We want to deliver orders inside shopping centres. A shop worker packs an order, the robot takes it to the customer, its lid opens, and it goes back to its dock. So: a knee-high indoor delivery robot with one bin and a powered lid on top, about 300 a year. Our eyes-and-mouth graphics go on the front, so keep that smooth.

The bin should hold 20 litres and 15 kg. I need 0.8 m/s and 7.5 hours on a charge. Loaded, it must manage 8 degree ramps, 10 mm sills and 30 mm lift gaps, and hold itself on a ramp with the power off. It has to turn round in an 800 mm aisle. Keep it within 600 x 600 mm, 750 mm high with the lid shut, and 40 kg empty. It needs an unbroken view of at least 120 degrees ahead at shin height, and must stop by itself at the top of stairs. The docks are already there: two electrodes, one above the other, 28 mm apart, with their midpoint 128.5 mm off the floor, giving 29.2 V and 5 A.

People will be people. The locked lid must hold against a 200 N pull, and the open one must survive 80 N on its edge. It should open within 3 seconds and not hurt a hand that gets in the way. A drink spilt on top mustn't reach the electronics. There must be a stop button that anyone can find. And when the battery is flat, staff must still be able to push the robot aside and get the order out.

**Design reasoning**

**What the floor asks of it**

My mass estimate is 33 kg. A sum over the pieces comes nearer 35.6 kg before cables, so I work the loads with that: 349 N empty and 496 N with 15 kg. An 8 degree ramp takes 496 × sin 8° = 69 N of push. The open lid sets the hinge loads: 80 N at 369 mm from the pivot is 29.5 N m.

**Turning in an 800 mm aisle**

Two driven wheels steer by their difference in speed. With the axle near the rear and castors only in front, the front corners would sweep about 870 mm. With the axle in the middle the farthest corner is 303 mm out, so the robot turns in about 605 mm. That needs castors at both ends, four in all.

Four castors and two rigid wheels don't share a floor that bends. At the foot of an 8 degree ramp the wheels would hang 165 × tan 4° = 11.5 mm in the air. So each wheel is sprung, with 20 mm of droop and 10 mm of lift. A trailing arm is simpler, but 7 N m of peak torque on an 80 mm arm would add or remove 88 N of wheel load. Vertical posts avoid that.

Each carrier slides on two 12 mm hardened posts. The wheel stands 59 mm outboard of them and the bushes are 42 mm apart, so plain bushes at a friction of 0.15 would hold back 2 × 59/42 × 0.15 = 0.42 of the wheel's load. I use ball bushes. Two springs a side, at 1.6 N/mm and 25.6 mm of compression, give 41 N each. With the wheel's own weight that is 118 N on the floor, and about 82 N at the ramp's foot.

**Push, grip and brakes**

Direct-drive hub motors, 150 mm across and rated 3.5 N m, push with 2 × 3.5/0.075 = 93 N, enough for the ramp. Loaded and driving forward, the front pair of 75 mm castors carries the most, 138 N. A 10 mm sill asks 138 × 0.93 = 128 N from rest, and a 30 mm gap 138 × 0.436 = 60 N. The motors' 7 N m peak gives 187 N, but grip at a friction of 0.6 is 142 N, so the sill is close.

Spring-applied brakes of 4 N m give 107 N without current, against the ramp's 69 N. Each has a cable to a knob in the service panel, so a dead robot can be pushed.

**A low frame, cut open for its wheels**

The castors are 95 mm tall. Bolted under the base plate they would raise the whole robot, so they pass through wells and hang from small steel plates on 30 mm spacers. The base plate, 4 mm steel, then lies 61 mm up and keeps weight low. The two decks above are 4 mm aluminium. All three are laser cut, which suits 300 a year and needs no tooling. The post seats in plate and scanner deck are reamed on a mill to a position of 0.04 mm, so that the carriers run freely.

**Seeing all round through a slit**

A scanner on top would be in the lid's way, and one behind a front window would see only forward. I put it between base and cargo body, in an open slit. Four 26 mm posts carry the body across it. The front pair leaves 147 degrees clear, and each post shades 5 to 8 degrees. The posts have 16 mm bores, so cables and drain hoses cross the slit unseen by the scanner.

Six sensors on the upper deck look 40 degrees down through the slit; the front two meet the floor about 410 mm ahead of the front castors. A loaded stop from 0.8 m/s at 107/50.6 = 2.1 m/s² takes 150 mm, plus about 50 mm of lag. A depth camera behind a leaning window watches the floor ahead.

**A lid that lifts clear of its rim**

A sliding lid would hang some 170 mm out behind before the bin was clear. A plain hinge on the rim would stand in the gutter. Instead, two goosenecks turn about a shaft hidden under the rear rim. Their curve is centred on the shaft, so they pass through small notches at every angle.

The lid needs about 0.75 kg × 9.81 × 0.19 m = 1.4 N m. A 3.5 N m worm gear motor drives it through a parallelogram and holds it anywhere. A clutch slips at 5 N m, about 14 N at the lid's edge, so a hand can't break the gears. The 80 N case runs from the goosenecks through 4 mm pins and the shaft to a stop arm, which pushes on the hinge tower with 29.5/0.043 = 690 N.

A solenoid bolt catches a steel striker. The striker's 2 × 4 mm bar sees about 85 MPa at 200 N. A release cable ends under the service panel.

**Where a spilt drink goes**

The top falls 4 degrees to the front and the lid's seat is a gutter. Kerbs 5 mm high guard the openings for striker and goosenecks, sponge closes the gap under the bin's flange, and two hoses drain through the front posts to the floor.

**Skins for 300 a year**

Base shell, band, cargo shell, bin and lid skin are vacuum formed in ABS and trimmed. Injection tools this large don't suit the volume, and hand-laid glass fibre would need far more labour. Forming asks for draft: 1.5 degrees on the skirt and 5 on the cargo body, whose front stays smooth but for a 20 mm camera window and a status light. The scoop, striker collar and service panel have ribs, spigots or pedestals that sheet can't form, so they are printed in PA12.

**Power, stop and cables**

A 25.6 V, 20 Ah pack holds 512 Wh and suits the dock's voltage; at 5 A it fills in about 4 hours. It lies low, behind the axle. There are three stop buttons, one on the rear wall and one on each side wall, with two contacts each. The contacts are wired in series as two lines, each cutting one of two drive relays in series and one brake. Motor cables leave through the hollow axles, with a loop for the suspension.

**Assembly and service**

Base and cargo unit are built apart. The cargo unit is lowered on, its cables go down the posts, and four nuts hold it. The base shell then rises from below. The battery slides out through the service panel's opening, and the panel unplugs at one 12-way connector.

**Check against the brief**

Three changes below are not yet in the model: it still lacks the corner feet, its lid still opens to 95 degrees, and its wheels still rise only 10 mm.

- Bin: met, about 710 cm² × 34 cm = 24 litres. The deck carries the 15 kg: a 196 mm strip of it across the posts would see 147 × 374/4/523 = 26 MPa, of 240.
- Size: met, 510 × 541 mm and 657 mm high over the lid's key. Turning: met, 605 mm.
- Mass: not shown yet. I estimate 33 to 36 kg, which may leave only 4 kg for cables and corner feet; both are still to be added up.
- Speed: met. 0.8 m/s is 102 rpm and the motors reach 127.
- Running time: to be tested. An estimated 60 W for 7.5 hours uses 450 of 512 Wh.
- Ramp: met for push and holding. Its crest is to be tested: there the wheels must rise about 11.5 mm, and they meet their rubber stops at 10, so the pillars above the stops must be 2 mm shorter. Lift gap: met on paper.
- Sill: to be tested. The castors take 128 of 142 N, and a drive wheel needs a friction of 0.58 to climb from rest. If it slips, it needs tyres with more grip.
- View: met, 147 degrees. Stopping at stairs: to be tested.
- Dock: met, contacts at 28 mm spacing and 128.5 mm height.
- Latch, 200 N: met at the striker, whose steel yields at about 210 MPa. The mast under the latch must be worked out: without help from its rubber foot it sees 200 × 64/84 = 152 MPa at its base, and its sheet can yield from about 160. The bought latch and the bonds inside the lid are to be tested.
- Open lid, 80 N: met for the pins, at most 29.5/0.01 = 2950 N a shear plane, of 5620. The tower's 3 mm web under its 690 N, and the goosenecks with the load at a corner, are not worked out yet; the bonds inside the lid are to be tested. And 349 × 0.127/0.98 = 45 N at its edge tips the empty robot. That comes of a tall lid on a short wheelbase, and it's a miss, as is a push from the side: 349 × 0.195/0.98 = 69 N or less tips it over a drive wheel. Before release the robot needs a foot out at each corner, on the floor while the lid is open and lifted as it shuts, even without power. At the sides and rear, the lines from foot to foot must pass at least 80 × 0.98/(33 × 9.81) = 0.242 m from the centre of mass, taking the lighter estimate; what the lean on the sprung wheels adds is still to be worked out.
- Opening time: met, 95 degrees at 50 a second is 1.9 s.
- Hands: missed behind the lid, and to be tested elsewhere. Motor current is cut to a third while the lid closes, but for the last degree, and while it opens past 70 degrees. The gap behind the lid still narrows to about 7 mm without a guard, and I estimate 60 N there before it backs off. Before release, the lid must stop at 70 degrees instead of 95. Its rear edge turns 42 mm from the shaft, which lies 25.5 mm under the top, so the gap is 17 mm at its widest and still 16 mm there. But the lid balances at about 84 degrees, and at 70 its weight pulls it shut with 1.4 × sin 14° = 0.34 N m. Only gear, clutch and link hold it then, so a spring or catch at the hinge is still to be worked out, to keep it off a hand if one of them fails.
- Spills from above: to be tested. The underside and the slit are open, so this is no robot for wet floors.
- Smooth front: met. Stop buttons: all three are to be tested with shoppers. The one high on the rear wall can't be seen from the front, so each side wall has one too. The wall there is 227 mm from the middle and the red head reaches from 240 to 254 mm, so 14 mm of red shows from the front on either side, still inside the base's 255 mm.
- Flat battery: met, but the lid's release lies under the service panel, so staff must first undo four screws, then lift the lid against its clutch with (5 + 1.4)/0.369 = 17 N.

design.py (build123d, millimetres) builds the pieces and their assembly, and ends with product, the parts list, where each made piece names the folder of its shop programs. Its other words: bodies: what moves as one, the first standing still; joins: how the copies of a body hold; joints: a tree, each at 0 in the pose drawn; after: joints that move first; holds_by: the pair that keeps a setting, or hand, or load; flexible: thin and springy; stops: copies that meet at the end of a range; loops: pins that close a linkage; couples: gears, screws, belts and cables; followers: pushed along until they touch; rolls: how it runs on the floor; springs: their two ends; cables: drawn only; order: each copy with the way it comes from, and how far; show: about six seconds of the product at work; along: threaded on before the wire is fixed; carries: the load of its use; yearly: how many are made in a year; spec: the ratings, loads, sizes and flows of such a product; drives: what moves each axis; tools: tool points with their payload; tolerances: datums, sizes and fits that matter, by piece. Part 1 of 4:

FILE: design.py
"""Indoor delivery robot: a sprung two-wheel base, a scanner slit, and a bin with a powered lid. It faces -y."""

import functools
import math

from build123d import *


UP, DOWN = (Align.CENTER, Align.CENTER, Align.MIN), (Align.CENTER, Align.CENTER, Align.MAX)
CLEAR = {2: 2.4, 3: 3.4, 4: 4.5, 6: 6.6, 10: 10.5, 20: 20.5}  # clearance hole of each thread
PITCH = {2: 0.4, 3: 0.5, 4: 0.7, 5: 0.8, 6: 1, 10: 1.5, 20: 1}
BEND_R = {1.5: 1.5, 2: 2, 3: 4}  # inside radius for each sheet thickness
LEAD_IN, DRILL_BEYOND = 0.5, 3  # a blind thread's drill goes this much deeper
CLINCH_HOLE = 5.4  # for an M4 self-clinching nut


def sin(angle):
    return math.sin(math.radians(angle))


def cos(angle):
    return math.cos(math.radians(angle))


def tan(angle):
    return math.tan(math.radians(angle))


def pair(x, y):
    return [(-x, y), (x, y)]


def four(x, y, at=(0, 0)):
    return [(at[0] + s * x, at[1] + t * y) for t in (-1, 1) for s in (-1, 1)]


# ---- Skin. A plan is: width, length, corner radius, radius of the crowned sides.
PLAN = (510, 540, 140, 1000)
WALL, THIN_WALL, SEAM = 3, 2.5, 1
BOND = 0.15  # room for paint and adhesive
SKIRT_Z, SKIRT_TOP, SKIRT_DRAFT, SKIRT_R = 38, 221, 1.5, 24
BAND_TOP, BAND_DRAFT, BAND_BEVEL, BAND_SLOPE, BAND_R, BAND_IN = 230, 3, 12, 24, 4, 32
LINING_T, LINING_IN = 2, 14
CARGO_Z, CARGO_IN, TAPER, SHOULDER_R = 270, 2, 5, 20
TOP_Z, TOP_SLOPE = 627, 4  # the top rises to the rear
RECESS, RECESS_R = 8, 7  # the lid's seat
SCOOP_Z, SCOOP_FOOT, SCOOP_HEAD, SCOOP_SIDE, SCOOP_TILT = 184, 62, 90, 14, 16  # half widths at its foot and head
SCOOP_RIB, SCOOP_WEB_X, SCOOP_PAD, SCOOP_END = 16, 60, (24, 4), -204  # a rib along its foot and two webs lead a kick into pads under the deck
SCOOP_SCREWS = four(74, 8, (0, -218))
WINDOW, WINDOW_Z, WINDOW_T, WINDOW_LEDGE = (88, 18), 205, 3, 2
EYE_D, EYE_UP = 20, 214  # up the face from its lower edge
BAR, BAR_UP = (98, 12), 117
PANE_RIM, PANE_PLAY = (4, 2), 0.2  # width and thickness of the rim that is bonded behind the wall
VENT, VENT_X, VENT_Z, VENT_PITCH, VENTS = (60, 6), 72, 318, 14, 4
STOP_UP, SIDE_STOP_UP, STOP_TURN, STOP_HOLE = 328, 300, 6.5, 16.2  # 16 mm stop buttons under the shoulder, at the rear and on both sides, where they stay inside the base's outline
PANEL, PANEL_Y, PANEL_Z = (230, 126, 14), 253, 128.5  # service panel; the battery slides out through its opening
FLOOR_OPENING, CASTOR_ROOM, WHEEL_ROOM, WHEEL_ROOM_X, AXLE_ROOM = (128, 468, 30), 128, (76, 156, 12), 186, (36, 60, 10)
SLEEVE_D, SLEEVE_L, SLEEVE_FLANGE, SLEEVE_HOLE = 6, 3.2, (13, 1), 6.5  # headed sleeves take the screws' force; a sheet of 3 floats under them

# ---- Lid and bin
LID_PLAN, LID_Y, LID_H, LID_R, LID_DRAFT, LID_GAP = (348, 334, 105, 700), -23, 16, 7, 5, 6.5
LID_PANEL_T, SPINE_T = 2, 6
SPINE_BAR, SPINE_BAR_Y, SPINE_W, SPINE_NOSE = (124, 56), 126, 26, -159
KEY_D, KEY_H, KEY_Y, KEY_SPIGOT, KEY_ROOM = 36, 7, 126, 16, 24
BIN_PLAN, BIN_Y, BIN_DRAFT, BIN_R, BIN_LIP, BIN_FLANGE = (322, 274, 75, 700), -27, 3, 20, 5, 11
BIN_SCREWS = four(90, 70, (0, BIN_Y))
BIN_FLOAT = 1.4  # the flange stands clear of the lid's seat, so the bin bears on its floor alone
SEAL_T, SEAL_W = 2, 6  # soft closed-cell EPDM sponge under the flange, squeezed to its float
KERB_H, KERB_T, HINGE_KERB = 5, 3, (136, 139.5)  # kerbs keep a spill in the lid's seat out of its openings; the rear one's width and reach
COLLAR_BORE, COLLAR_T, COLLAR_PLAY, COLLAR_PLATE, COLLAR_DOWN = (44, 7), 1.5, 0.5, (86, 20), WALL + 2  # the kerb round the striker
DRAINS, DRAIN_D, DRAIN_BORE, DRAIN_L, HOSE_D = pair(36, -1.5), 6, 4, 16, 7  # beside it, at the seat's lowest edge; for silicone hose 5 x 7
BIN_WASHER = (12, 4.3, 2)
SHIM, SHIM_T = (236, 196, 60), 2  # under the bin; picked from sheet of 0.5 to 4 to bring the flange to its height
GASKET_T = 4  # open-cell polyurethane foam of 3 kPa, squeezed to 2.6 by 19 N
LID_OPEN, LID_MOST = 84, 95  # as drawn, where the lid balances, and at its stop
PIVOT_BACK, PIVOT_DOWN = 179, 25.5  # along and under the top
NECK_X, NECK_T, NECK_R, NECK_W, NECK_HUB, NECK_LEG = 51.2, 12, 57, 8, 20, 265  # goosenecks
NECK_FOOT, NECK_FOOT_T, NECK_SCREWS = (43, 100), 7.5, (64, 90)  # ahead of the pivot; flush with the panel, so that the gasket seals on them
NECK_ROOM, NECK_ROOM_END = 20, 136
SHAFT_D, SHAFT_PLAY, PIN_D = 10, 0.05, 4
LEVER, CRANK, LINK = 36, 36, 47  # a parallelogram: the lid turns as the motor does
CRANK_T, CRANK_HUB, CRANK_EYE, CRANK_HOLE, LINK_T, LINK_W, LINK_BORE = 3, 28, 14, 4.2, 4, 15, 7
CLUTCH_D, CLUTCH_SEAT, CLUTCH_L, CLUTCH_FLANGE, CLUTCH_LINING, CLUTCH_SPRINGS = 25, 14, 26, 7, 1.5, 5  # slips at 5 N m, so that a hand can't break the gears
ARM, ARM_EYE, ARM_X = 48, 12, -4  # the stop of the open lid
MOTOR_AT, MOTOR_SHAFT, MOTOR_BOSS = (208, 576), 8, 14
MOTOR_SCREWS = four(24, 15, (-11, 0))  # of the 58 x 40 worm gearbox
CAM_BASE, CAM_LOBE, CAM_DWELL, CAM_X = 9.3, 12, 16, -34.5
SWITCH_HINGE, SWITCH_ROLLER, ROLLER_D, SWITCH_LIFT, SWITCH_PRESS = (-8.6, 7.6), (16, 3.4), 4.8, 12.5, 8
SWITCH_SCREWS, OPEN_ANGLE = pair(4.75, 0), 269  # the cam trips the open switch about 10 degrees before the end; the motor's encoder counts from there
SWITCH_SLOT = 4.5  # the shut switch is set to trip in the striker's last millimetre, with 0.7 of its travel to spare
TOWER_T, TOWER_X, TOWER_Y, TOWER_WEB_TOP, TOWER_TOP = 3, 44, (150, 230), 592, 624
TOWER_FOOT, TOWER_FOOT_Y, TOWER_GROMMET = 22, 200, (195, 345)
TOWER_TOE, TOWER_TOE_SCREWS = 60, pair(18, TOWER_Y[0] - 15)
TOWER_SCREWS = four(TOWER_X + 19, 16, (0, TOWER_FOOT_Y)) + TOWER_TOE_SCREWS
STRIKER_T, STRIKER_W, STRIKER_Y, STRIKER_EYE, STRIKER_BAR = 2, 40, -161, (14, 14), 4  # 2 clear of the bolt at the sides and below
STRIKER_SCREWS = pair(7, -152)
LATCH_DOWN, LATCH_Y, LATCH_CASE, LATCH_EARS, BOLT, LATCH_STROKE = 34, -202, (26, 28, 18), 18, (10, 9, 8), 8
STRIKER_DROP = LATCH_DOWN - RECESS + LID_GAP  # its tip lands on the mast's shelf: the shut lid's hard stop
MAST_T, MAST_W, MAST_BACK, MAST_FOOT, MAST_RIB = 3, 56, 20, 28, 10
MAST_LIP, MAST_LEDGE = (20, 24), 5  # the lip for the switch; on both sides of it the shelf runs on under the striker
MAST_PROP_UP, THIN_NUT = 280, 3  # a rubber foot on two nuts leans on the shell, and sets the latch
MAST_SCREWS = pair(16, -229)
FACE_LENS, FACE_CAMERA_SCREWS = 14, [(s * 11, EYE_UP + s * 11) for s in (-1, 1)]
TAB_T, TAB_W, TAB_LEG, TAB_FOOT, TAB_HOLE, TAB_X = 3, 30, 40, 28, 19, 75
STAY_W, STAY_X, STAY_HOLES = 30, 125, pair(8, 45)  # they back the base shell's rim
STAY_BENDS = [(56, -1.5), (23, -1.5), (5.2, -19.3), (9.5, -35)]  # inward from the skin and down from the deck; the end leads the shell on

# ---- Frame
PLATE_Z, PLATE_T, PLATE_IN = 61, 4, 12
PLATE_BREAK = 0.5  # chamfer under the wells and the speaker's opening, which a hand reaches through the skirt
DECK_T, DECK_IN, UPPER_IN = 4, 34, 9
PLATE_TOP, DECK_Z, UPPER_Z = PLATE_Z + PLATE_T, BAND_TOP - DECK_T, CARGO_Z + LINING_T
UPPER_TOP = UPPER_Z + DECK_T
BIN_Z = UPPER_TOP + SHIM_T
PILLARS, PILLAR_AF, PILLAR_THREAD = four(118, 195), 14, 18
POSTS, POST_D, POST_STEP, POST_BORE, POST_THREAD, POST_SPIGOT, POST_RELIEF = four(187, 122), 26, 24, 16, 20, 16, (2.5, 18.4)  # the bore passes a moulded USB-C plug beside a cable
CASTORS, CASTOR_D, CASTOR_W, CASTOR_TRAIL, CASTOR_WELL = four(140, 165), 75, 50, 20, 120
CASTOR_RISE, CASTOR_PROPS, CASTOR_NOSE, CASTOR_RIM = 30, [(92, 114), (205, 125), (85, 210)], (135, 200), 9  # each castor hangs from a plate on three spacers
CASTOR_Z = PLATE_TOP + CASTOR_RISE
CASTOR_TOP = CASTOR_Z + PLATE_T
CASTOR_BOLTS = [p for at in CASTOR_PROPS for p in four(*at)]
SKIRT_SCREWS, SKIRT_STANDOFF = four(80, 225) + four(213, 88), 20
REAR_T, REAR_W, REAR_X, REAR_FOOT, REAR_TOP = 3, 34, 94, 22, 56
REAR_HOLES, PANEL_SCREWS = pair(9, 237), four(REAR_X, 32)

# ---- Drive and suspension
WHEEL_D, WHEEL_W, WHEEL_X, WHEEL_WELL, BRAKE_WELL = 150, 46, 195, (56, 160, 10), (46, 92, 6)
AXLE_Z, AXLE_D, AXLE_FLATS = WHEEL_D / 2, 15, 13
GUIDE_X, GUIDE_Y, GUIDE_D, GUIDE_THREAD = 136, 42, 12, 14
DROOP, BUMP = 20, 10  # the foot of the rated ramp of 8 degrees takes 11 of droop; the tyres keep the floor to 14 degrees
GUIDES = four(GUIDE_X, GUIDE_Y)
GUIDE_SEAT, GUIDE_SPIGOT, SPIGOT_PLAY, GUIDE_WASHER = 8, 3.5, 0.03, (15, 5.3, 2)  # reamed seats in plate and deck locate each post
CLIP_GROOVE, CLIP_D, CLIP_T, CLIP_PLAY, CLIP_DOWN = 10, 20, 1.2, 0.05, 7  # DIN 6799: it holds the spring, so the deck goes on without load
CARRIER, CARRIER_LEG, CARRIER_WINDOW, WINDOW_UP = (112, 62, 28), 48, (32, 24), 54  # the brake's release cable passes the window
BALL_BUSH, BALL_GROOVE, BALL_OUT = (21, 30), (20, 1.3), 4.8  # two on each post, 42 apart; each stands out of the carrier up to its ring
EAR_PLAY = 0.2
CARRIER_EAR = BALL_BUSH[1] - 2 * BALL_OUT - EAR_PLAY  # a lower bush has a ring on each side of its ear; the spring holds an upper one down
BALL_SEAT, BALL_POSITION, GUIDE_POSITION = [-0.015, 0.006], 0.03, 0.04  # tolerances, so that a carrier runs freely on both its posts
BUSH_OD, BUSH_FLANGE = 12, 1
CAP_T, CAP_PINCH, CAP_SCREWS, CAP_THREAD = 6, 0.5, 16, 13  # the cap's screws are tightened in turns to 3 N m, with threadlocker; its gap stays open
BUFFER_D, BUFFER_T, BUMP_H, SPRING_WASHER = 22, 3, 10, (24, 13, 2.5)
CARRIER_Z = PLATE_TOP + BUFFER_T + DROOP + BALL_OUT
CARRIER_TOP = CARRIER_Z + CARRIER[1]
STOP_PILLAR = DECK_Z - CARRIER_TOP - BUMP - BUMP_H
SPRING_D, SPRING_WIRE, SPRING_COILS, SPRING_FREE = 18, 1.6, 9.5, 80  # 41 N each on a level floor: 118 N on a wheel and 113 N left for the castors; 82 N at the ramp's foot
SPRING_Z, CLIP_Z = CARRIER_TOP + BALL_OUT + SPRING_WASHER[2], DECK_Z - CLIP_DOWN
SPRING_FITTED = CLIP_Z - SPRING_WASHER[2] - SPRING_Z
PULL_STROKE, PULL_ROD, PULL_OUT, PULL_DEEP, PULL_KNOB, PULL_ROOM = 6, 6, 7, 30, (22, 4), 26  # a knob for each brake in the service panel: pulled with 30 N and turned, it stays out

# ---- Electrics
BATTERY, BATTERY_AT = (140, 190, 95), (0, 115)  # behind the axle, against the weight of the load ahead of it
TRAY_T, TRAY_L, TRAY_LIP, TRAY_FIX = 3, 238, 22, (56, 109)  # a drawer: two slots run under sleeves in front, two screws hold it behind
PAD, PAD_X, PAD_SQUEEZED, STRAP_T, STRAP_W, STRAP_STUDS = (56, 120, 4), 36, 3, 1.5, 60, four(18, 111)
BATTERY_Z = PLATE_TOP + TRAY_T + PAD_SQUEEZED
DRIVER, DRIVER_AT = (150, 97, 31), (0, -152)
DRIVER_SCREWS = four(71, 30, DRIVER_AT)
SPEAKER_AT, SPEAKER_CUT = (0, -228), 48
SPEAKER_SCREWS = four(21, 21, SPEAKER_AT)
DROP_TURNS = {"front": 7, "side": 50, "rear": 173}  # on the upper deck's corners, they look down through the slit: each beam's turn outward from straight ahead
DROP_DIP, DROP_IN, DROP_UP = 40, 47, 10  # the beams meet the floor 410 ahead of the castors; a loaded stop from 0.8 m/s takes 200 with its lag, and 280 on wet tile
DROP_BODY, DROP_EARS, DROP_GLAND = (18, 12, 8), pair(12.5, 0), (4.5, 5)
DROP_T, DROP_W, DROP_FOOT, DROP_LEG, DROP_HOLES = 2, 34, 20, 17, pair(9, 13)
DROP_NOTCH, DROP_LAND = 28, 4  # in deck and lining; it clears a cone of 25 degrees
GLOW, GLOW_W, GLOW_GROMMET, DRAIN_ENDS = (120, 320, 30), 8, (116, -76), pair(48, -218)  # the drains end over the skirt's opening
GROMMETS = [GLOW_GROMMET, *DRAIN_ENDS]
LIDAR_AT, LIDAR_Z, LIDAR_BASE, LIDAR_D, LIDAR_TOP = (0, -80), 186, (56, 56, 38), 46, 267  # each slit post shades 5 to 8 degrees of its scan
LIDAR_SCREWS, SEAT_T, SEAT, SEAT_FLANGE = four(20, 22), 2, (66, 60), 57
SEAT_SCREWS = four(49, 20, LIDAR_AT)
DEPTH_CAMERA, DEPTH_SCREWS = (90, 25, 25), pair(22.5, 0)
DEPTH_LENS, DEPTH_DIP = (0, 4.5, -11.5), 15  # it looks down through the leaning window, and sees the floor from 270 ahead
HANGER_T, HANGER_W, HANGER_END, HANGER_SCREWS = 2, 70, -204, pair(12, -211)
CONTACT, CONTACT_UP, CONTACT_PAD, CONTACT_SCREWS = (70, 12, 4), 14, 14, pair(24, 0)  # for a dock with two stacked electrodes
LUG_X, LUG, LUG_TUBE, LUG_WINDOW, LOCK_WASHER = -11, (8, 1.6, 14), (4.2, 7), (32, 9.5), (7.6, 4.1, 0.9)  # each lead's lug is screwed straight to its bar
ROW_UP, BUTTON_X, BUTTON_D, SOCKET_X, SOCKET_D, SONAR_X, SONAR_D = 47, -18, 19, 18, 16, 62, 20  # the panel's row of fittings lies above the battery
RELEASE_AT, RELEASE_KNOB, RELEASE_CAP = (-REAR_X, ROW_UP), (14, 9), (21, 12.5)  # the latch's hand release, under a cap of the panel
PANEL_SOCKET, PANEL_SOCKET_X, PANEL_SOCKET_EARS = (22, 28, 11), 47, [(0, -19), (0, 19)]  # all the panel's fittings are wired to this one socket
PANEL_PLUG, PANEL_PITCH, PANEL_LOOP_X = (10, 26.4, 9.6), 4.2, -165  # the plug's leads lie in a loop beside the battery, so the panel comes 150 out before it is unplugged
BOARD_T, STANDOFF, BOARD_HOLE = 1.6, 8, 3.2
POWER_BOARD, POWER_AT, POWER_HOLES = (200, 96), (0, -54), four(95, 43) + [(0, 0), (0, 43)]
FUSE_AT, FUSE_PEG = (-54, -30), 2.4  # the peg of the blade fuse's holder
CONTROL_BOARD, CONTROL_AT, CONTROL_HOLES = (100, 80), (-122, 173), four(45, 35)
COMPUTER, COMPUTER_AT, COMPUTER_HOLES = (100, 80), (122, 173), four(45, 35)
LIGHT_BOARD, LIGHT_HOLES, LIGHT_PLUG = (22, 124), [(0, -56), (0, 56)], (-6, -18)
SADDLE_X = 161
SADDLES = four(SADDLE_X, 45, (0, BIN_Y))
MOTOR_LEAD_X, MOTOR_LEAD_SLOT, SADDLE_H = 97, 10, 39
DECK_SADDLES = pair(MOTOR_LEAD_X, -45) + [(-MOTOR_LEAD_X, 45)]
# Sockets on the boards: x, y and height. On each board, sockets of one series and pin count have one pin-out
XT60, MINI_FIT, MICRO_FIT, VH, XH, PH = 15.5, 11.7, 8.4, 11, 7, 5.6
VH_PITCH, MICRO_FIT_PITCH = 3.96, 3
HANDS = {"left": -1, "right": 1}
POWER_PLUGS = {"battery": (-76, -38, XT60), "drive": (78, -38, XT60), "trunk": (-84, 26, MICRO_FIT), "computer": (93, 24, MINI_FIT), "bus": (-72, -13, PH), "glow": (80, -12, PH),
               "left sonar": (-76, 42, XH), "socket": (-60, 42, VH), "dock": (-42, 42, VH), "button": (-20, 42, MICRO_FIT), "battery bus": (40, 42, PH), "right sonar": (62, 42, XH),
               **{f"{hand} {name}": (s * 94, y, XH) for hand, s in HANDS.items() for name, y in (("front drop", -26), ("side drop", -14), ("rear drop", -2), ("brake", 10))}}
CONTROL_PLUGS = {"trunk": (-41, 5, MICRO_FIT), "shut": (-32, -34, XH), "speaker": (-19, -34, PH), "latch": (-7, -34, XH), "light": (5, -34, MICRO_FIT), "encoder": (16.5, -34, PH),
                 "computer": (22, 34, XH), "key": (44, -21, XH), "motor": (44, -6, VH), "stop": (44, 6, MICRO_FIT), "open": (44, 20, XH),
                 "left stop": (-41, 20, MICRO_FIT), "right stop": (2, 34, MICRO_FIT)}
COMPUTER_PLUGS = {"supply": (40, -10, 10), "lidar": (30, -33, 10), "depth": (12, -33, 10), "face": (-6, -33, 10), "control": (-42, 20, 10)}
DRIVER_PLUGS = {"supply": (40, 29, 10), "bus": (-50, 29, 10), "left": (-45, -26, 10), "right": (45, -26, 10)}


def corner_centre(plan):
    """The centre of a plan's rear right corner."""
    width, length, corner, crown = plan
    a, b = width / 2 - crown, length / 2 - crown
    apart = math.hypot(a, b)
    reach = math.sqrt((crown - corner) ** 2 - apart**2 / 4)
    return Vector(a / 2 - b / apart * reach, b / 2 - a / apart * reach)


# ---- Frames that follow from the sizes
TOP = Plane(Pos(0, 0, TOP_Z) * Rot(TOP_SLOPE, 0, 0))
FACE = Plane(origin=(0, CARGO_IN - PLAN[1] / 2, CARGO_Z), x_dir=(1, 0, 0), z_dir=(0, -cos(TAPER), sin(TAPER)))
BACK = Plane(Rot(0, 0, 180) * FACE.location)
MAST = FACE.offset(-MAST_BACK)
REAR = Plane(origin=(0, PANEL_Y, PANEL_Z), x_dir=(-1, 0, 0), z_dir=(0, 1, 0))
PIVOT = TOP.from_local_coords((0, PIVOT_BACK, -PIVOT_DOWN))
LID_RISE = PIVOT_DOWN - RECESS + LID_GAP  # the lid's underside above the pivot
HINGE = Pos(PIVOT) * Rot(TOP_SLOPE - LID_OPEN, 0, 0)
LID = HINGE * Pos(0, LID_Y - PIVOT_BACK, LID_RISE)
LATCH = TOP.location * Pos(0, LATCH_Y, -LATCH_DOWN)
GUTTER = TOP.offset(-RECESS)  # the lid's seat
COLLAR = GUTTER.location * Pos(0, LID_Y + STRIKER_Y)
SEAL_Y = BIN_Y - RECESS * tan(TOP_SLOPE)
MOTOR = Plane(origin=(TOWER_X - TOWER_T, *MOTOR_AT), x_dir=(0, 0, 1), z_dir=(1, 0, 0))
STOP = Pos(0, PLAN[1] / 2 - PLAN[3]) * Rot(0, 0, STOP_TURN) * Pos(0, PLAN[3] - PLAN[1] / 2) * BACK.location * Pos(0, STOP_UP)
STOPS = [STOP, *[Rot(0, 0, turn) * Pos(0, (PLAN[1] - PLAN[0]) / 2) * FACE.location * Pos(0, SIDE_STOP_UP) for turn in (-90, 90)]]  # rear, left, right
PLAN_CORNER = corner_centre(PLAN)
DROPS = {(hand, name): Pos(s * PLAN_CORNER.X, -math.copysign(PLAN_CORNER.Y, cos(turn)), UPPER_TOP) * Rot(0, 0, s * turn) * Pos(0, DROP_IN - PLAN[2])
         for hand, s in HANDS.items() for name, turn in DROP_TURNS.items()}
DROP_FACE = Plane(origin=(0, -DROP_UP * sin(DROP_DIP), DROP_UP * cos(DROP_DIP)), x_dir=(1, 0, 0), z_dir=(0, -cos(DROP_DIP), -sin(DROP_DIP)))
SIDES = [Rot(0, 0, 180), Rot(0, 0, 0)]  # the drive at -x, the drive at +x
HUB = Plane(origin=(WHEEL_X, 0, AXLE_Z), x_dir=(0, 1, 0), z_dir=(1, 0, 0)).location


def front_y(x, z):
    """The skirt's front surface."""
    return -PLAN[1] / 2 + x * x / (2 * PLAN[3]) + max(SKIRT_TOP - z, 0) * tan(SKIRT_DRAFT)


FACET = Plane(origin=(0, front_y(SCOOP_FOOT - SCOOP_SIDE, SCOOP_Z) + (WINDOW_Z - SCOOP_Z) * tan(SCOOP_TILT), WINDOW_Z), x_dir=(1, 0, 0), z_dir=(0, -cos(SCOOP_TILT), sin(SCOOP_TILT)))
HANGER = Plane(origin=FACET.from_local_coords(DEPTH_LENS), x_dir=(1, 0, 0), z_dir=(0, -cos(DEPTH_DIP), -sin(DEPTH_DIP))).offset(-DEPTH_CAMERA[2])


def across(x, y, z, angle=0):
    """A frame whose z runs along +x, with its x turned from +y toward +z."""
    return Pos(x, y, z) * Rot(angle, 0, 0) * Plane.YZ.location


def four_bar():
    """The lever's pin and the crank's pin as y and z, and the crank's angle."""
    angle = NECK_LEG + TOP_SLOPE - LID_OPEN
    pin, motor = Vector(PIVOT.Y + LEVER * cos(angle), PIVOT.Z + LEVER * sin(angle)), Vector(MOTOR_AT)
    gap = pin - motor
    turn = math.degrees(math.atan2(gap.Y, gap.X) + math.acos((gap.length**2 + CRANK**2 - LINK**2) / (2 * gap.length * CRANK)))
    return pin, motor + Vector(cos(turn), sin(turn)) * CRANK, turn


LEVER_PIN, CRANK_PIN, CRANK_ANGLE = four_bar()
LINK_X = NECK_X + NECK_T / 2
LINK_ANGLE = math.degrees(math.atan2((LEVER_PIN - CRANK_PIN).Y, (LEVER_PIN - CRANK_PIN).X))
ARM_ANGLE = 180 + math.degrees(math.acos((PIVOT.Y - TOWER_Y[0] - TOWER_T - ARM_EYE / 2) / ARM))  # where it meets the tower's web
ARM_TURN = ARM_ANGLE - (NECK_LEG + 90 + TOP_SLOPE - LID_MOST)  # from the pins' direction
ROLLER = Vector(SWITCH_HINGE) + Vector(SWITCH_ROLLER).rotate(Axis.Z, SWITCH_LIFT - SWITCH_PRESS)
SWITCH_W = 6.4
ON_ROLLER = Pos(-ROLLER.X, -ROLLER.Y - ROLLER_D / 2)  # a switch's place from the point that presses it
STRIKER_TIP = TOP.location * Pos(0, LID_Y + STRIKER_Y, LID_GAP - RECESS - STRIKER_DROP)  # with the lid shut
SHUT_SWITCH = STRIKER_TIP * Rot(90, 180, 0) * Pos(ROLLER.X, 0, -SWITCH_W / 2) * ON_ROLLER
OPEN_SWITCH = across(TOWER_T - TOWER_X, PIVOT.Y, PIVOT.Z, OPEN_ANGLE + 90) * Pos(0, -CAM_LOBE) * ON_ROLLER
SWITCHES = [SHUT_SWITCH, OPEN_SWITCH]


def round_plan(along, inside, z):
    """Six places round the plan, two on each end and one on each side, with their y pointing inward."""
    spots = [(turn, PLAN[1] / 2, x) for turn in (0, 180) for x in (-along, along)] + [(turn, PLAN[0] / 2, 0) for turn in (90, 270)]
    return [Rot(0, 0, turn) * Pos(0, PLAN[3] - half, z) * Rot(0, 0, math.degrees(x / PLAN[3])) * Pos(0, inside - PLAN[3]) for turn, half, x in spots]


TABS = round_plan(TAB_X, CARGO_IN + WALL / cos(TAPER) + (UPPER_TOP - CARGO_Z) * tan(TAPER) + BOND, UPPER_TOP)
TAB_SCREWS = [tuple((tab * Pos(0, TAB_HOLE)).position)[:2] for tab in TABS]
STAYS = round_plan(STAY_X, 0, DECK_Z)
STAY_SCREWS = [tuple((stay * Pos(*p)).position)[:2] for stay in STAYS for p in STAY_HOLES]


def shifted(points, at):
    return [(x + at[0], y + at[1]) for x, y in points]


DROP_SCREWS = [tuple((place * Pos(*p)).position)[:2] for place in DROPS.values() for p in DROP_HOLES]
TRAY_PEGS, TRAY_SCREWS = four(*TRAY_FIX, BATTERY_AT)[:2], four(*TRAY_FIX, BATTERY_AT)[2:]
REAR_SCREWS = [p for at in pair(REAR_X, 0) for p in shifted(REAR_HOLES, at)]
PANEL_SOCKET_SCREWS = shifted(PANEL_SOCKET_EARS, (PANEL_SOCKET_X, 0))
POWER_STUDS = shifted(POWER_HOLES, POWER_AT)
UPPER_STUDS = shifted(CONTROL_HOLES, CONTROL_AT) + shifted(COMPUTER_HOLES, COMPUTER_AT)
DECK_SCREWS = PILLARS + pair(GUIDE_X, 0)
FOOT_SCREWS = [p for ahead in NECK_SCREWS for p in pair(NECK_X, PIVOT_BACK - LID_Y - ahead)]
PLATE_TAPS = {3: SPEAKER_SCREWS + POWER_STUDS, 4: TRAY_PEGS + TRAY_SCREWS + DRIVER_SCREWS + REAR_SCREWS, 6: CASTOR_BOLTS}
DECK_TAPS = {3: SEAT_SCREWS + HANGER_SCREWS + STAY_SCREWS + SCOOP_SCREWS}
UPPER_TAPS = {3: UPPER_STUDS + DROP_SCREWS, 4: BIN_SCREWS + MAST_SCREWS}
SPINE_TAPS = {3: STRIKER_SCREWS, 4: FOOT_SCREWS}


# ======== Sketches that several pieces share
def crowned(plan, inset=0.0, y=0.0):
    """A plan of four crowned sides and four round corners, drawn in by inset."""
    width, length, corner, crown = plan
    a, b, centre = width / 2 - crown, length / 2 - crown, corner_centre(plan)
    p, q = (centre + (centre - c).normalized() * (corner - inset) for c in (Vector(a, 0), Vector(0, b)))
    m = centre + ((p + q) / 2 - centre).normalized() * (corner - inset)
    side, end = Vector(width / 2 - inset, 0), Vector(0, length / 2 - inset)
    at = lambda v, sx, sy: (sx * v.X, sy * v.Y + y)
    arcs = [(at(p, s, -1), at(side, s, 1), at(p, s, 1)) for s in (1, -1)] + [(at(q, -1, s), at(end, 1, s), at(q, 1, s)) for s in (1, -1)]
    arcs += [(at(p, s, t), at(m, s, t), at(q, s, t)) for s in (1, -1) for t in (1, -1)]
    face = Face(Wire([Edge.make_three_point_arc(*arc) for arc in arcs]))
    return face if face.normal_at().Z > 0 else -face


def downward(z):
    return Plane(origin=(0, 0, z), x_dir=(-1, 0, 0), z_dir=(0, 0, -1))


def lying_in(part, plane):
    return next(f for f in part.faces().filter_by(GeomType.PLANE) if abs(plane.to_local_coords(f.center()).Z) < 1e-3)


def strip(points, t):
    """The section of a sheet of thickness t that is bent along the mid-line through points."""
    points = [Vector(p) for p in points]
    ways = [(b - a).normalized() for a, b in zip(points, points[1:])]
    edges, ends = [], []
    for side in (1, -1):
        off = [Vector(-w.Y, w.X) * (side * t / 2) for w in ways]
        first = last = points[0] + off[0]
        for k, corner in enumerate(points[1:-1]):
            u, v, r = ways[k], ways[k + 1], BEND_R[t] + t / 2
            half = u.get_angle(v) / 2
            inward = (v - u).normalized()
            centre = corner + inward * (r / cos(half))
            a, b = corner - u * (r * tan(half)) + off[k], corner + v * (r * tan(half)) + off[k + 1]
            edges += [Edge.make_line(last, a), Edge.make_three_point_arc(a, centre - inward * (a - centre).length, b)]
            last = b
        edges.append(Edge.make_line(last, points[-1] + off[-1]))
        ends.append((first, points[-1] + off[-1]))
    face = Face(Wire(edges + [Edge.make_line(a, b) for a, b in zip(*ends)]))
    return face if face.normal_at().Z > 0 else -face


def flat(outline, t, cuts=(), bores=()):
    """A plate of thickness t: its outline less the sketches in cuts and the (points, diameter) in bores."""
    with BuildPart() as plate:
        with BuildSketch():
            add(outline)
            for cut in cuts:
                add(cut, mode=Mode.SUBTRACT)
            for points, d in bores:
                with Locations(*points):
                    Circle(d / 2, mode=Mode.SUBTRACT)
        extrude(amount=t)
    return plate.part


def turned(*section):
    """A ring from its section, as (radius, z) corners."""
    with BuildPart() as part:
        with BuildSketch(Plane.XZ):
            with BuildLine():
                Polyline(*section, close=True)
            make_face()
        revolve(axis=Axis.Z)
    return part.part


def tapped(taps):
    return [(points, d) for d, points in taps.items()]


# ======== Base covers
@functools.cache
def skirt_body(wall=0.0, above=0.0):
    with BuildPart() as body:
        extrude(downward(SKIRT_TOP + above) * crowned(PLAN, wall - above * tan(SKIRT_DRAFT)), SKIRT_TOP + above - SKIRT_Z - wall, taper=SKIRT_DRAFT)
        fillet(body.faces().sort_by(Axis.Z)[0].edges(), SKIRT_R - wall)
    return body.part


def floor_openings():
    with BuildSketch() as openings:  # for the light, the castors, the wheels and the axle clamps as they droop
        RectangleRounded(*FLOOR_OPENING)
        with Locations(*CASTORS):
            Circle(CASTOR_ROOM / 2)
        with Locations(*pair(WHEEL_ROOM_X, 0)):
            RectangleRounded(*WHEEL_ROOM)
        with Locations(*pair(GUIDE_X + AXLE_ROOM[0] / 2, 0)):
            RectangleRounded(2 * AXLE_ROOM[0], *AXLE_ROOM[1:])
    return openings.sketch


def scoop_outline(gap=0.0):
    """The scoop seen from the front."""
    half = [(SCOOP_FOOT + gap / 2, SCOOP_Z - gap), (SCOOP_HEAD + gap, SKIRT_TOP + SEAM), (SCOOP_HEAD + gap, BAND_TOP + 10)]
    with BuildSketch() as outline:
        Polygon(*half, *[(-x, z) for x, z in half[::-1]], align=None)
        fillet(outline.vertices().group_by(Axis.Y)[0], 8 + gap)
    return outline.sketch


def panel_outline(gap=0.0):
    with BuildSketch() as outline:
        RectangleRounded(PANEL[0] + 2 * gap, PANEL[1] + 2 * gap, PANEL[2] + gap)
    return outline.sketch


def rear_opening():
    """The service panel's opening, which is cut square to the front wall."""
    return Pos(0, -front_y(0, PANEL_Z), PANEL_Z) * Rot(SKIRT_DRAFT, 0, 0) * Pos(0, -PANEL_Y, -PANEL_Z) * REAR.location * panel_outline(SEAM)


def make_base_shell():
    with BuildPart() as shell:
        add(skirt_body())
        add(skirt_body(WALL, 5), mode=Mode.SUBTRACT)
        extrude(floor_openings(), PLATE_Z, mode=Mode.SUBTRACT)
        with BuildSketch():
            with Locations(*SKIRT_SCREWS):
                Circle(SLEEVE_HOLE / 2)
        extrude(amount=PLATE_Z, mode=Mode.SUBTRACT)
        extrude(rear_opening(), 20, both=True, mode=Mode.SUBTRACT)
        extrude(Plane.XZ * scoop_outline(SEAM), PLAN[1], mode=Mode.SUBTRACT)
    return shell.part


@functools.cache
def band_body(wall=0.0, below=0.0):
    foot = SKIRT_TOP + SEAM - below
    bevel = BAND_BEVEL - wall * (sin(BAND_SLOPE) + cos(BAND_SLOPE) - 1) / sin(BAND_SLOPE)
    knee = BAND_TOP - wall - bevel * tan(BAND_SLOPE)
    with BuildPart() as body:
        extrude(Plane.XY.offset(foot) * crowned(PLAN, wall - below * tan(BAND_DRAFT)), knee - foot, taper=BAND_DRAFT)
        extrude(body.faces().sort_by(Axis.Z)[-1], BAND_TOP - wall - knee, taper=90 - BAND_SLOPE)
        fillet([e for e in body.edges().filter_by(GeomType.CIRCLE) if e.center().Z > knee - 0.01], BAND_R + THIN_WALL - wall - 1.5)
    return body.part


def band_opening():
    with BuildSketch() as opening:
        add(crowned(PLAN, BAND_IN))
        with Locations((0, -PLAN[1] / 2)):
            Rectangle(2 * (SCOOP_HEAD + SEAM), 3 * BAND_IN)
    return opening.sketch


def make_band():
    with BuildPart() as band:
        add(band_body(0, 5))
        add(band_body(THIN_WALL, 10), mode=Mode.SUBTRACT)
        split(bisect_by=Plane.XY.offset(SKIRT_TOP + SEAM))
        extrude(band_opening(), CARGO_Z, mode=Mode.SUBTRACT)
    return band.part


SCOOP_KNEE = BAND_TOP - BAND_BEVEL * tan(BAND_SLOPE)
SCOOP_BACK = FACET.origin.Y + (SCOOP_KNEE - WINDOW_Z) * tan(SCOOP_TILT) + BAND_BEVEL
SCOOP_PAD_TOP = DECK_Z + BOND


def scoop_section(side, sunk, filled):
    """The scoop's wall where it meets the skirt, or where its flat face ends; filled, the room from within that wall back to under the deck."""
    x = lambda z: SCOOP_FOOT + (-SCOOP_SIDE if sunk else 1) + (z - SCOOP_Z) * (SCOOP_HEAD - SCOOP_FOOT) / (SKIRT_TOP + SEAM - SCOOP_Z)
    y = lambda z: FACET.origin.Y + (z - WINDOW_Z) * tan(SCOOP_TILT) if sunk else front_y(x(z), z)
    end, w = DECK_IN - PLAN[1] / 2 - 1.5, THIN_WALL
    if filled:
        rows = [(y(SCOOP_Z) + w / 2, SCOOP_Z), (y(SCOOP_KNEE - 1) + w / 2, SCOOP_KNEE - 1), (y(SCOOP_KNEE) + BAND_BEVEL, BAND_TOP - w / 2), (end, BAND_TOP - w / 2),
                (end, SCOOP_PAD_TOP), (SCOOP_END, SCOOP_PAD_TOP), (SCOOP_END, SCOOP_Z)]
    else:
        rows = [(y(SCOOP_Z), SCOOP_Z), (y(SCOOP_KNEE), SCOOP_KNEE), (y(SCOOP_KNEE) + BAND_BEVEL, BAND_TOP), (end, BAND_TOP), (end, BAND_TOP - w),
                (y(SCOOP_KNEE) + BAND_BEVEL + 0.5, BAND_TOP - w), (y(SCOOP_KNEE - 2) + w, SCOOP_KNEE - 2), (y(SCOOP_Z) + w, SCOOP_Z)]
    return Face(Wire.make_polygon([(side * x(z), depth, z) for depth, z in rows]))


def scoop_sections(filled=False):
    return [scoop_section(side, sunk, filled) for side, sunk in ((-1, False), (-1, True), (1, True), (1, False))]


def scoop_ribs():
    front, low = -PLAN[1] / 2, SCOOP_PAD_TOP - SCOOP_PAD[1]
    with BuildPart() as ribs:
        with Locations((0, front, SCOOP_Z)):
            Box(2 * SCOOP_WEB_X, SCOOP_RIB, WALL, align=(Align.CENTER, Align.MIN, Align.MIN))
        with BuildSketch(*[Plane.YZ.offset(s * (SCOOP_WEB_X + WALL / 2)) for s in (-1, 1)]):
            Polygon((front, SCOOP_Z), (front + SCOOP_RIB, SCOOP_Z), (SCOOP_END, low), (SCOOP_END, BAND_TOP), (front, BAND_TOP), align=None)
        extrude(amount=WALL / 2, both=True)
        with Locations(*[(x, y, low) for x, y in pair(SCOOP_WEB_X + SCOOP_PAD[0] / 2, front)]):
            Box(SCOOP_PAD[0], SCOOP_END - front, BAND_TOP - low, align=(Align.CENTER, Align.MIN, Align.MIN))
        with Locations(*[(x, y, low) for x, y in SCOOP_SCREWS]):
            Cylinder(CLEAR[3] / 2, SCOOP_PAD[1], align=UP, mode=Mode.SUBTRACT)
        loft(scoop_sections(True), ruled=True, mode=Mode.INTERSECT)
    return ribs.part


def make_scoop():
    with BuildPart() as scoop:
        loft(scoop_sections(), ruled=True)
        add(scoop_ribs())
        extrude(Plane.XZ * scoop_outline(), PLAN[1], mode=Mode.INTERSECT)
        with BuildSketch(FACET.offset(-1)):  # the window's seat
            SlotOverall(WINDOW[0] + 4, WINDOW[1] + 4)
        extrude(amount=1 - WINDOW_T - WINDOW_LEDGE)
        with BuildSketch(FACET):
            SlotOverall(WINDOW[0] + 0.5, WINDOW[1] + 0.5)
        extrude(amount=WINDOW_T, both=True, mode=Mode.SUBTRACT)
        with BuildSketch(FACET):
            SlotOverall(WINDOW[0] - 2 * WINDOW_LEDGE, WINDOW[1] - 2 * WINDOW_LEDGE)
        extrude(amount=-10, mode=Mode.SUBTRACT)
    return scoop.part


def make_base_window():  # black acrylic that passes infrared
    with BuildPart() as window:
        with BuildSketch():
            SlotOverall(*WINDOW)
        extrude(amount=WINDOW_T)
    return window.part


def make_lower_lining():
    with BuildPart() as lining:
        with BuildSketch():
            add(crowned(PLAN, LINING_IN))
            with Locations((0, SCOOP_BACK + LINING_IN - BAND_BEVEL)):  # it follows the scoop
                Trapezoid(2 * SCOOP_HEAD + 50, 26, 35, align=(Align.CENTER, Align.MAX), mode=Mode.SUBTRACT)
            with Locations(*POSTS):
                Circle(POST_STEP / 2 + 0.3, mode=Mode.SUBTRACT)
            with Locations(*DECK_SCREWS):
                Circle(6, mode=Mode.SUBTRACT)
            with Locations(*GUIDES):
                Circle(8.5, mode=Mode.SUBTRACT)
            with Locations(LIDAR_AT):
                Circle(LIDAR_D / 2 + 1, mode=Mode.SUBTRACT)
        extrude(amount=LINING_T)
    return lining.part


def air_slots():
    with BuildSketch() as slots:  # cool air from the slit to the computer
        with Locations(*pair(COMPUTER_AT[0], COMPUTER_AT[1] - 16)):
            with GridLocations(0, 14, 1, 3):
                SlotOverall(60, 7)
    return slots.sketch


def drop_notches():
    with BuildSketch() as notches:
        with Locations(*[Pos(0, 0, -UPPER_TOP) * place * Pos(0, -DROP_LAND) for place in DROPS.values()]):
            RectangleRounded(DROP_NOTCH, DROP_IN, 3, align=(Align.CENTER, Align.MAX))
    return notches.sketch


def make_upper_lining():
    bores = [(POSTS, POST_STEP + 0.6), (TAB_SCREWS + TOWER_SCREWS, 9), (UPPER_STUDS + UPPER_TAPS[4], 5)]
    return flat(crowned(PLAN, CARGO_IN + WALL + 1.5), LINING_T, [air_slots(), drop_notches()], bores)


def make_service_panel():
    with BuildPart() as panel:
        extrude(panel_outline(), 20)
        add(REAR.to_local_coords(skirt_body()), mode=Mode.INTERSECT)
        extrude(Plane.XY.offset(WALL) * panel_outline(-THIN_WALL), 20, mode=Mode.SUBTRACT)
        with BuildSketch():  # hollow pedestal of the charging contacts
            RectangleRounded(CONTACT[0] + 8, 2 * CONTACT_UP + CONTACT[1] + 8, 6)
        extrude(amount=CONTACT_PAD)
        with BuildSketch():
            RectangleRounded(CONTACT[0] + 2, 2 * CONTACT_UP + CONTACT[1] + 2, 3)
        extrude(amount=CONTACT_PAD - WALL, mode=Mode.SUBTRACT)
        with Locations(RELEASE_AT):
            Cylinder(RELEASE_CAP[0] / 2, RELEASE_CAP[1], align=UP)
            Cylinder(RELEASE_CAP[0] / 2 - THIN_WALL, RELEASE_CAP[1] - THIN_WALL, align=UP, mode=Mode.SUBTRACT)
        with BuildSketch():
            with Locations(*PANEL_SCREWS, *four(CONTACT_SCREWS[1][0], CONTACT_UP)):
                Circle(CLEAR[4] / 2)
            with Locations((0, -CONTACT_UP), (0, CONTACT_UP)):
                RectangleRounded(*LUG_WINDOW, 2)
            with Locations((BUTTON_X, ROW_UP)):
                Circle(BUTTON_D / 2 + 0.2)
            with Locations((SOCKET_X, ROW_UP)):
                Circle(SOCKET_D / 2 + 0.2)
            with Locations(*pair(SONAR_X, ROW_UP)):
                Circle(SONAR_D / 2 + 0.2)
            with Locations(*pair(REAR_X, 0)):  # the panel comes off over the brakes' knobs
                Circle(PULL_ROOM / 2)
            with Locations(*PANEL_SOCKET_SCREWS):
                Circle(CLEAR[3] / 2)
        extrude(amount=CONTACT_PAD, mode=Mode.SUBTRACT)
    return panel.part


def make_charging_contact():
    with BuildPart() as contact:
        with BuildSketch():
            RectangleRounded(*CONTACT[:2], 3)
            with Locations((LUG_X, 0)):
                Circle(4 / 2, mode=Mode.SUBTRACT)  # M4 for the lug
        extrude(amount=CONTACT[2])
        with Locations(*[(x, y, CONTACT[2]) for x, y in CONTACT_SCREWS]):
            CounterSinkHole(CLEAR[4] / 2, 4.5, counter_sink_angle=90)
    return contact.part


# ======== Cargo body
@functools.cache
def cargo_body(wall=0.0, below=0.0):
    top, seat = TOP.offset(-wall), TOP.offset(-RECESS - wall)
    with BuildPart() as body:
        extrude(Plane.XY.offset(CARGO_Z - below) * crowned(PLAN, CARGO_IN + wall / cos(TAPER) - below * tan(TAPER)), TOP_Z - CARGO_Z + below + 30, taper=TAPER)
        split(bisect_by=top, keep=Keep.BOTTOM)
        fillet(lying_in(body.part, top).edges(), SHOULDER_R - wall)
        with BuildPart(mode=Mode.SUBTRACT) as recess:
            extrude(seat * downward(RECESS + 2) * crowned(LID_PLAN, -RECESS - 2 - wall * tan(22.5), LID_Y), RECESS + 2, taper=45)
            fillet(lying_in(recess.part, seat).edges(), RECESS_R - WALL + wall)
        fillet(lying_in(body.part, top).inner_wires()[0].edges(), RECESS_R - wall)
    return body.part


def mouth():
    with BuildSketch() as opening:  # with notches for the goosenecks
        add(crowned(BIN_PLAN, -BIN_LIP - 0.5, BIN_Y))
        with Locations(*pair(NECK_X + 2, NECK_ROOM_END)):
            RectangleRounded(NECK_ROOM, 2 * NECK_ROOM, 4, align=(Align.CENTER, Align.MAX))
    return opening.sketch


def collar_outline(grown=0.0):
    with BuildSketch() as outline:
        RectangleRounded(COLLAR_BORE[0] + 2 * grown, COLLAR_BORE[1] + 2 * grown, 1.5 + grown)
    return outline.sketch


def striker_slot():
    return Pos(0, (COLLAR * Pos(0, 0, -WALL / 2)).position.Y) * collar_outline(COLLAR_T + COLLAR_PLAY)


def vents():
    with BuildSketch() as slots:
        with Locations(*[p for k in range(VENTS) for p in pair(VENT_X, VENT_Z + k * VENT_PITCH)]):
            SlotOverall(*VENT)
    return slots.sketch


def bar_slot():
    with BuildSketch() as slot:
        with Locations((0, FACE.from_local_coords((0, BAR_UP, -WALL / 2)).Z)):
            SlotOverall(*BAR, rotation=90)
    return slot.sketch


def make_cargo_shell():
    with BuildPart() as shell:
        add(cargo_body())
        add(cargo_body(WALL, 5), mode=Mode.SUBTRACT)
        extrude(Plane.XY.offset(TOP_Z) * (mouth() + striker_slot()), 40, both=True, mode=Mode.SUBTRACT)
        with Locations(*[COLLAR * Pos(*p) for p in DRAINS]):
            Cylinder(DRAIN_BORE / 2 + 0.5, 4 * WALL, mode=Mode.SUBTRACT)
        extrude(Plane.XZ * bar_slot(), PLAN[1], mode=Mode.SUBTRACT)
        extrude(Plane.XZ * vents(), -PLAN[1], mode=Mode.SUBTRACT)
        with Locations(FACE.location * Pos(0, EYE_UP)):
            Cylinder(EYE_D / 2, 4 * WALL, mode=Mode.SUBTRACT)
        with Locations(*STOPS):
            Cylinder(STOP_HOLE / 2, 4 * WALL, mode=Mode.SUBTRACT)
    return shell.part


def make_striker_collar():  # bonded under the lid's seat, whose shape it has; it carries the drains' spigots
    with BuildPart() as collar:
        with BuildSketch(Plane.XY.offset(-COLLAR_DOWN)):
            RectangleRounded(*COLLAR_PLATE, 4)
        extrude(amount=COLLAR_DOWN + KERB_H)
        add(COLLAR.inverse() * cargo_body(WALL, 5), mode=Mode.INTERSECT)
        extrude(Plane.XY.offset(-COLLAR_DOWN) * collar_outline(COLLAR_T), COLLAR_DOWN + KERB_H)
        extrude(collar_outline(), DRAIN_L, both=True, mode=Mode.SUBTRACT)
        with Locations(*[(x, y, -COLLAR_DOWN) for x, y in DRAINS]):
            Cylinder(DRAIN_D / 2, DRAIN_L, align=DOWN)
            with Locations((0, 0, -DRAIN_L)):  # a barb keeps the hose on
                Cone(DRAIN_D / 2, DRAIN_D / 2 + 0.5, 4, align=UP)
            Cylinder(DRAIN_BORE / 2, 2 * DRAIN_L, mode=Mode.SUBTRACT)
    return collar.part


def seal_outline(inset=0.0):
    return crowned(BIN_PLAN, inset - BIN_FLANGE - 1, SEAL_Y)


def make_hinge_kerb():  # it parts what runs down the seat round the goosenecks' notches, and ends on the bin's seal
    wide, reach = HINGE_KERB
    with BuildPart() as kerb:
        with BuildSketch():
            with Locations((0, reach - NECK_ROOM)):
                RectangleRounded(wide, 2 * NECK_ROOM, KERB_T + 2)
                RectangleRounded(wide - 2 * KERB_T, 2 * (NECK_ROOM - KERB_T), 2, mode=Mode.SUBTRACT)
            add(seal_outline(), mode=Mode.SUBTRACT)
        extrude(amount=KERB_H)
    return kerb.part


def make_bin_seal():
    return flat(seal_outline(), SEAL_T, [seal_outline(SEAL_W)])


def make_light_bar():  # opal acrylic
    with BuildPart() as bar:
        with BuildSketch():
            SlotOverall(BAR[0] + 2 * PANE_RIM[0], BAR[1] + 2 * PANE_RIM[0])
        extrude(amount=-PANE_RIM[1])
        with BuildSketch():
            SlotOverall(BAR[0] - 3 * PANE_PLAY, BAR[1] - 2 * PANE_PLAY)
        extrude(amount=WALL)
    return bar.part


def make_face_window():  # smoked acrylic
    with BuildPart() as window:
        Cylinder(EYE_D / 2 + PANE_RIM[0], PANE_RIM[1], align=DOWN)
        Cylinder(EYE_D / 2 - PANE_PLAY, WALL, align=UP)
    return window.part


def make_shell_tab():
    mid = TAB_T / 2
    with BuildPart() as tab:
        extrude(Plane.YZ * strip([(TAB_FOOT, mid), (mid / cos(TAPER) + mid * tan(TAPER), mid), (mid / cos(TAPER) + TAB_LEG * tan(TAPER), TAB_LEG)], TAB_T), TAB_W / 2, both=True)
        with Locations((0, TAB_HOLE)):
            Cylinder(CLINCH_HOLE / 2, TAB_T, align=UP, mode=Mode.SUBTRACT)
    return tab.part

@functools.cache
def bin_body(wall=0.0, plate=None):
    """The room in the bin and above its flange, grown by wall; plate widens what lies above the flange."""
    flange = TOP.offset(BIN_FLOAT + THIN_WALL - RECESS - wall)
    top = TOP_Z + 30
    with BuildPart() as body:
        extrude(downward(top) * crowned(BIN_PLAN, -wall - (top - TOP_Z) * tan(BIN_DRAFT), BIN_Y), top - BIN_Z - THIN_WALL + wall, taper=BIN_DRAFT)
        fillet(body.faces().sort_by(Axis.Z)[0].edges(), BIN_R + wall)
        with Locations(flange.location * Pos(0, BIN_Y)):
            Box(*(plate or (400, 360)), 60, align=UP)
        fillet(lying_in(body.part, flange).inner_wires()[0].edges(), BIN_LIP - wall)
    return body.part


def bin_rim():
    return crowned(BIN_PLAN, -BIN_FLANGE, BIN_Y)


def make_bin():
    with BuildPart() as tub:
        add(bin_body(THIN_WALL))
        add(bin_body(0, (420, 380)), mode=Mode.SUBTRACT)
        extrude(bin_rim(), TOP_Z + 20, mode=Mode.INTERSECT)
        with Locations(*[(x, y, BIN_Z) for x, y in BIN_SCREWS]):
            Cylinder(CLEAR[4] / 2 + 0.25, 4 * THIN_WALL, mode=Mode.SUBTRACT)
    return tub.part


def make_bin_shim():
    with BuildSketch() as outline:
        RectangleRounded(*SHIM)
    return flat(outline.sketch, SHIM_T, bores=[(shifted(BIN_SCREWS, (0, -BIN_Y)), CLEAR[4] + 0.5)])


def make_gasket():
    return flat(crowned(BIN_PLAN, 0.5 - BIN_FLANGE), GASKET_T, [crowned(BIN_PLAN, -BIN_LIP)])


# ======== Lid
@functools.cache
def lid_body(wall=0.0, below=0.0):
    with BuildPart() as body:
        extrude(Plane.XY.offset(-below) * crowned(LID_PLAN, wall / cos(LID_DRAFT) - below * tan(LID_DRAFT)), LID_H - wall + below, taper=LID_DRAFT)
        fillet(body.faces().sort_by(Axis.Z)[-1].edges(), LID_R - wall)
    return body.part


def make_lid_skin():
    with BuildPart() as skin:
        add(lid_body())
        add(lid_body(THIN_WALL, 5), mode=Mode.SUBTRACT)
        with Locations((0, KEY_Y, LID_H)):
            Cylinder(KEY_SPIGOT / 2, 4 * THIN_WALL, mode=Mode.SUBTRACT)
    return skin.part


def make_lid_panel():
    with BuildPart() as panel:
        with BuildSketch():
            add(crowned(LID_PLAN, THIN_WALL / cos(LID_DRAFT) + LID_PANEL_T * tan(LID_DRAFT)))
            with Locations(*pair(NECK_X, PIVOT_BACK - LID_Y - NECK_FOOT[1] - 0.5)):  # for the goosenecks' feet
                RectangleRounded(NECK_T + 1, 90, 1, align=(Align.CENTER, Align.MIN), mode=Mode.SUBTRACT)
            with Locations((-NECK_X - 5, KEY_Y + 23)):  # for the key's cable, outside the gasket
                RectangleRounded(NECK_T + 1, 30, 1, align=(Align.CENTER, Align.MIN), mode=Mode.SUBTRACT)
            with Locations((0, STRIKER_Y + 2)):  # for the striker
                RectangleRounded(STRIKER_W + 2, 20, 1, align=(Align.CENTER, Align.MAX), mode=Mode.SUBTRACT)
        extrude(amount=LID_PANEL_T)
    return panel.part


SPINE_Z = LID_H - THIN_WALL - SPINE_T


def make_lid_spine():  # ties the striker to the hinge
    with BuildSketch() as outline:
        with Locations((0, SPINE_BAR_Y)):
            Rectangle(*SPINE_BAR)
        with Locations((0, SPINE_NOSE)):
            Rectangle(SPINE_W, SPINE_BAR_Y - SPINE_NOSE, align=(Align.CENTER, Align.MIN))
        fillet(outline.vertices(), 4)
        with Locations((0, -22)):
            SlotOverall(210, SPINE_W - 2 * SPINE_T - 1, rotation=90, mode=Mode.SUBTRACT)
    return flat(outline.sketch, SPINE_T, bores=[([(0, KEY_Y)], KEY_ROOM), *tapped(SPINE_TAPS)])


def make_striker():
    mid = SPINE_Z - STRIKER_T / 2
    with BuildPart() as striker:
        extrude(Plane.YZ * strip([(STRIKER_SCREWS[0][1] + 10, mid), (STRIKER_Y, mid), (STRIKER_Y, -STRIKER_DROP)], STRIKER_T), STRIKER_W / 2, both=True)
        fillet(striker.edges().filter_by(Axis.Y).group_by(Axis.Z)[0], 2)
        with Locations(*[(x, y, mid) for x, y in STRIKER_SCREWS]):
            Cylinder(CLEAR[3] / 2, 2 * STRIKER_T, mode=Mode.SUBTRACT)
        with BuildSketch(Plane.XZ.offset(-STRIKER_Y)):
            with Locations((0, STRIKER_BAR - STRIKER_DROP)):
                RectangleRounded(*STRIKER_EYE, 1, align=(Align.CENTER, Align.MIN))
        extrude(amount=STRIKER_T, both=True, mode=Mode.SUBTRACT)
    return striker.part


NECK_SOLE = LID_RISE + SPINE_Z  # the face that bears on the spine


def neck_outline():
    with BuildSketch() as outline:
        Circle(NECK_R)
        Circle(NECK_R - NECK_W, mode=Mode.SUBTRACT)
        Rectangle(NECK_R, NECK_W + 1, rotation=NECK_LEG, align=(Align.MIN, Align.CENTER))
        Circle(NECK_R, mode=Mode.INTERSECT)
        with Locations(Rot(0, 0, NECK_LEG) * Pos(0, (NECK_W + 1) / 2)):
            Rectangle(4 * NECK_R, 2 * NECK_R, align=(Align.CENTER, Align.MIN), mode=Mode.SUBTRACT)
        with Locations((-NECK_FOOT[0], NECK_SOLE)):
            Rectangle(NECK_FOOT[1] - NECK_FOOT[0], NECK_FOOT_T, align=Align.MAX)
        with Locations((0, NECK_SOLE)):
            Rectangle(4 * NECK_R, NECK_R, align=(Align.CENTER, Align.MIN), mode=Mode.SUBTRACT)
        with Locations((-NECK_FOOT[0], NECK_HUB)):
            Rectangle(2 * NECK_R, NECK_R, align=Align.MIN, mode=Mode.SUBTRACT)
        Circle(NECK_HUB / 2)
        inside = lambda v: sum(outline.face().is_inside((v.X + 0.2 * cos(a), v.Y + 0.2 * sin(a))) for a in range(5, 360, 20)) > 9
        fillet([v for v in outline.vertices() if inside(v)], 3.5)
    return outline.sketch


def make_gooseneck():
    with BuildPart() as neck:
        extrude(neck_outline(), NECK_T / 2, both=True)
        Cylinder(SHAFT_D / 2, NECK_T, mode=Mode.SUBTRACT)
        chamfer(neck.edges().filter_by(GeomType.CIRCLE).filter_by(lambda e: abs(e.radius - SHAFT_D / 2) < 0.01), LEAD_IN)
        with Locations(Rot(0, 0, NECK_LEG)):
            with Locations((LEVER, 0)):
                Cylinder(4 / 2, NECK_T, mode=Mode.SUBTRACT)  # M4 for the link's pin
            Cylinder(PIN_D / 2, NECK_HUB + 2, rotation=(90, 0, 0), mode=Mode.SUBTRACT)
        with Locations(*[Location((-ahead, NECK_SOLE - NECK_FOOT_T, 0), (90, 0, 0)) for ahead in NECK_SCREWS]):
            CounterSinkHole(CLEAR[4] / 2, 4.5, NECK_FOOT_T, counter_sink_angle=90)
    return neck.part


SHAFT_L, SHAFT_PINS = 2 * NECK_X + NECK_T, (-NECK_X, CAM_X, ARM_X, NECK_X)


def make_hinge_shaft():
    with BuildPart() as shaft:
        Cylinder((SHAFT_D - SHAFT_PLAY) / 2, SHAFT_L)
        chamfer(shaft.edges().filter_by(GeomType.CIRCLE), LEAD_IN)
        with Locations(*[(0, 0, z) for z in SHAFT_PINS]):
            Cylinder(PIN_D / 2, 2 * SHAFT_D, rotation=(0, 90, 0), mode=Mode.SUBTRACT)
    return shaft.part


def cam_outline():
    reach = CAM_DWELL / 2 + math.degrees(math.acos(CAM_BASE / CAM_LOBE))
    with BuildSketch() as outline:
        with BuildLine():
            lobe = CenterArc((0, 0), CAM_LOBE, -CAM_DWELL / 2, CAM_DWELL)
            base = CenterArc((0, 0), CAM_BASE, reach, 360 - 2 * reach)
            Line(lobe @ 1, base @ 0)
            Line(base @ 1, lobe @ 0)
        make_face()
    return outline.sketch


def make_switch_cam():
    with BuildPart() as cam:
        extrude(cam_outline(), NECK_T / 2, both=True)
        Cylinder(SHAFT_D / 2, NECK_T, mode=Mode.SUBTRACT)
        chamfer(cam.edges().filter_by(GeomType.CIRCLE).filter_by(lambda e: abs(e.radius - SHAFT_D / 2) < 0.01), LEAD_IN)
        Cylinder(PIN_D / 2, 3 * CAM_LOBE, rotation=(0, 90, 0), mode=Mode.SUBTRACT)
    return cam.part


def arm_outline(hub_d, eye_d, length):
    splay = math.degrees(math.acos((hub_d - eye_d) / 2 / length))
    with BuildSketch() as outline:
        with BuildLine():
            hub = CenterArc((0, 0), hub_d / 2, splay, 360 - 2 * splay)
            eye = CenterArc((length, 0), eye_d / 2, -splay, 2 * splay)
            Line(hub @ 1, eye @ 0)
            Line(eye @ 1, hub @ 0)
        make_face()
    return outline.sketch


def make_hinge_stop():
    with BuildPart() as arm:
        extrude(arm_outline(NECK_HUB, ARM_EYE, ARM), NECK_T / 2, both=True)
        Cylinder(SHAFT_D / 2, NECK_T, mode=Mode.SUBTRACT)
        chamfer(arm.edges().filter_by(GeomType.CIRCLE).filter_by(lambda e: abs(e.radius - SHAFT_D / 2) < 0.01), LEAD_IN)
        with Locations(Rot(0, 0, -ARM_TURN)):
            Cylinder(PIN_D / 2, 2 * ARM, rotation=(0, 90, 0), mode=Mode.SUBTRACT)
    return arm.part


def make_crank():  # clamped between the clutch's linings
    return flat(arm_outline(CRANK_HUB, CRANK_EYE, CRANK), CRANK_T, bores=[([(0, 0)], CLUTCH_SEAT), ([(CRANK, 0)], CRANK_HOLE)])


def make_link():
    with BuildSketch() as outline:
        SlotCenterPoint((LINK / 2, 0), (0, 0), LINK_W)
    return flat(outline.sketch, LINK_T, bores=[([(0, 0), (LINK, 0)], LINK_BORE)])


TOWER_MOTOR_HOLES = [MOTOR.from_local_coords(p) for p in MOTOR_SCREWS]
TOWER_SWITCH_HOLES = [(OPEN_SWITCH * Pos(*p)).position for p in SWITCH_SCREWS]
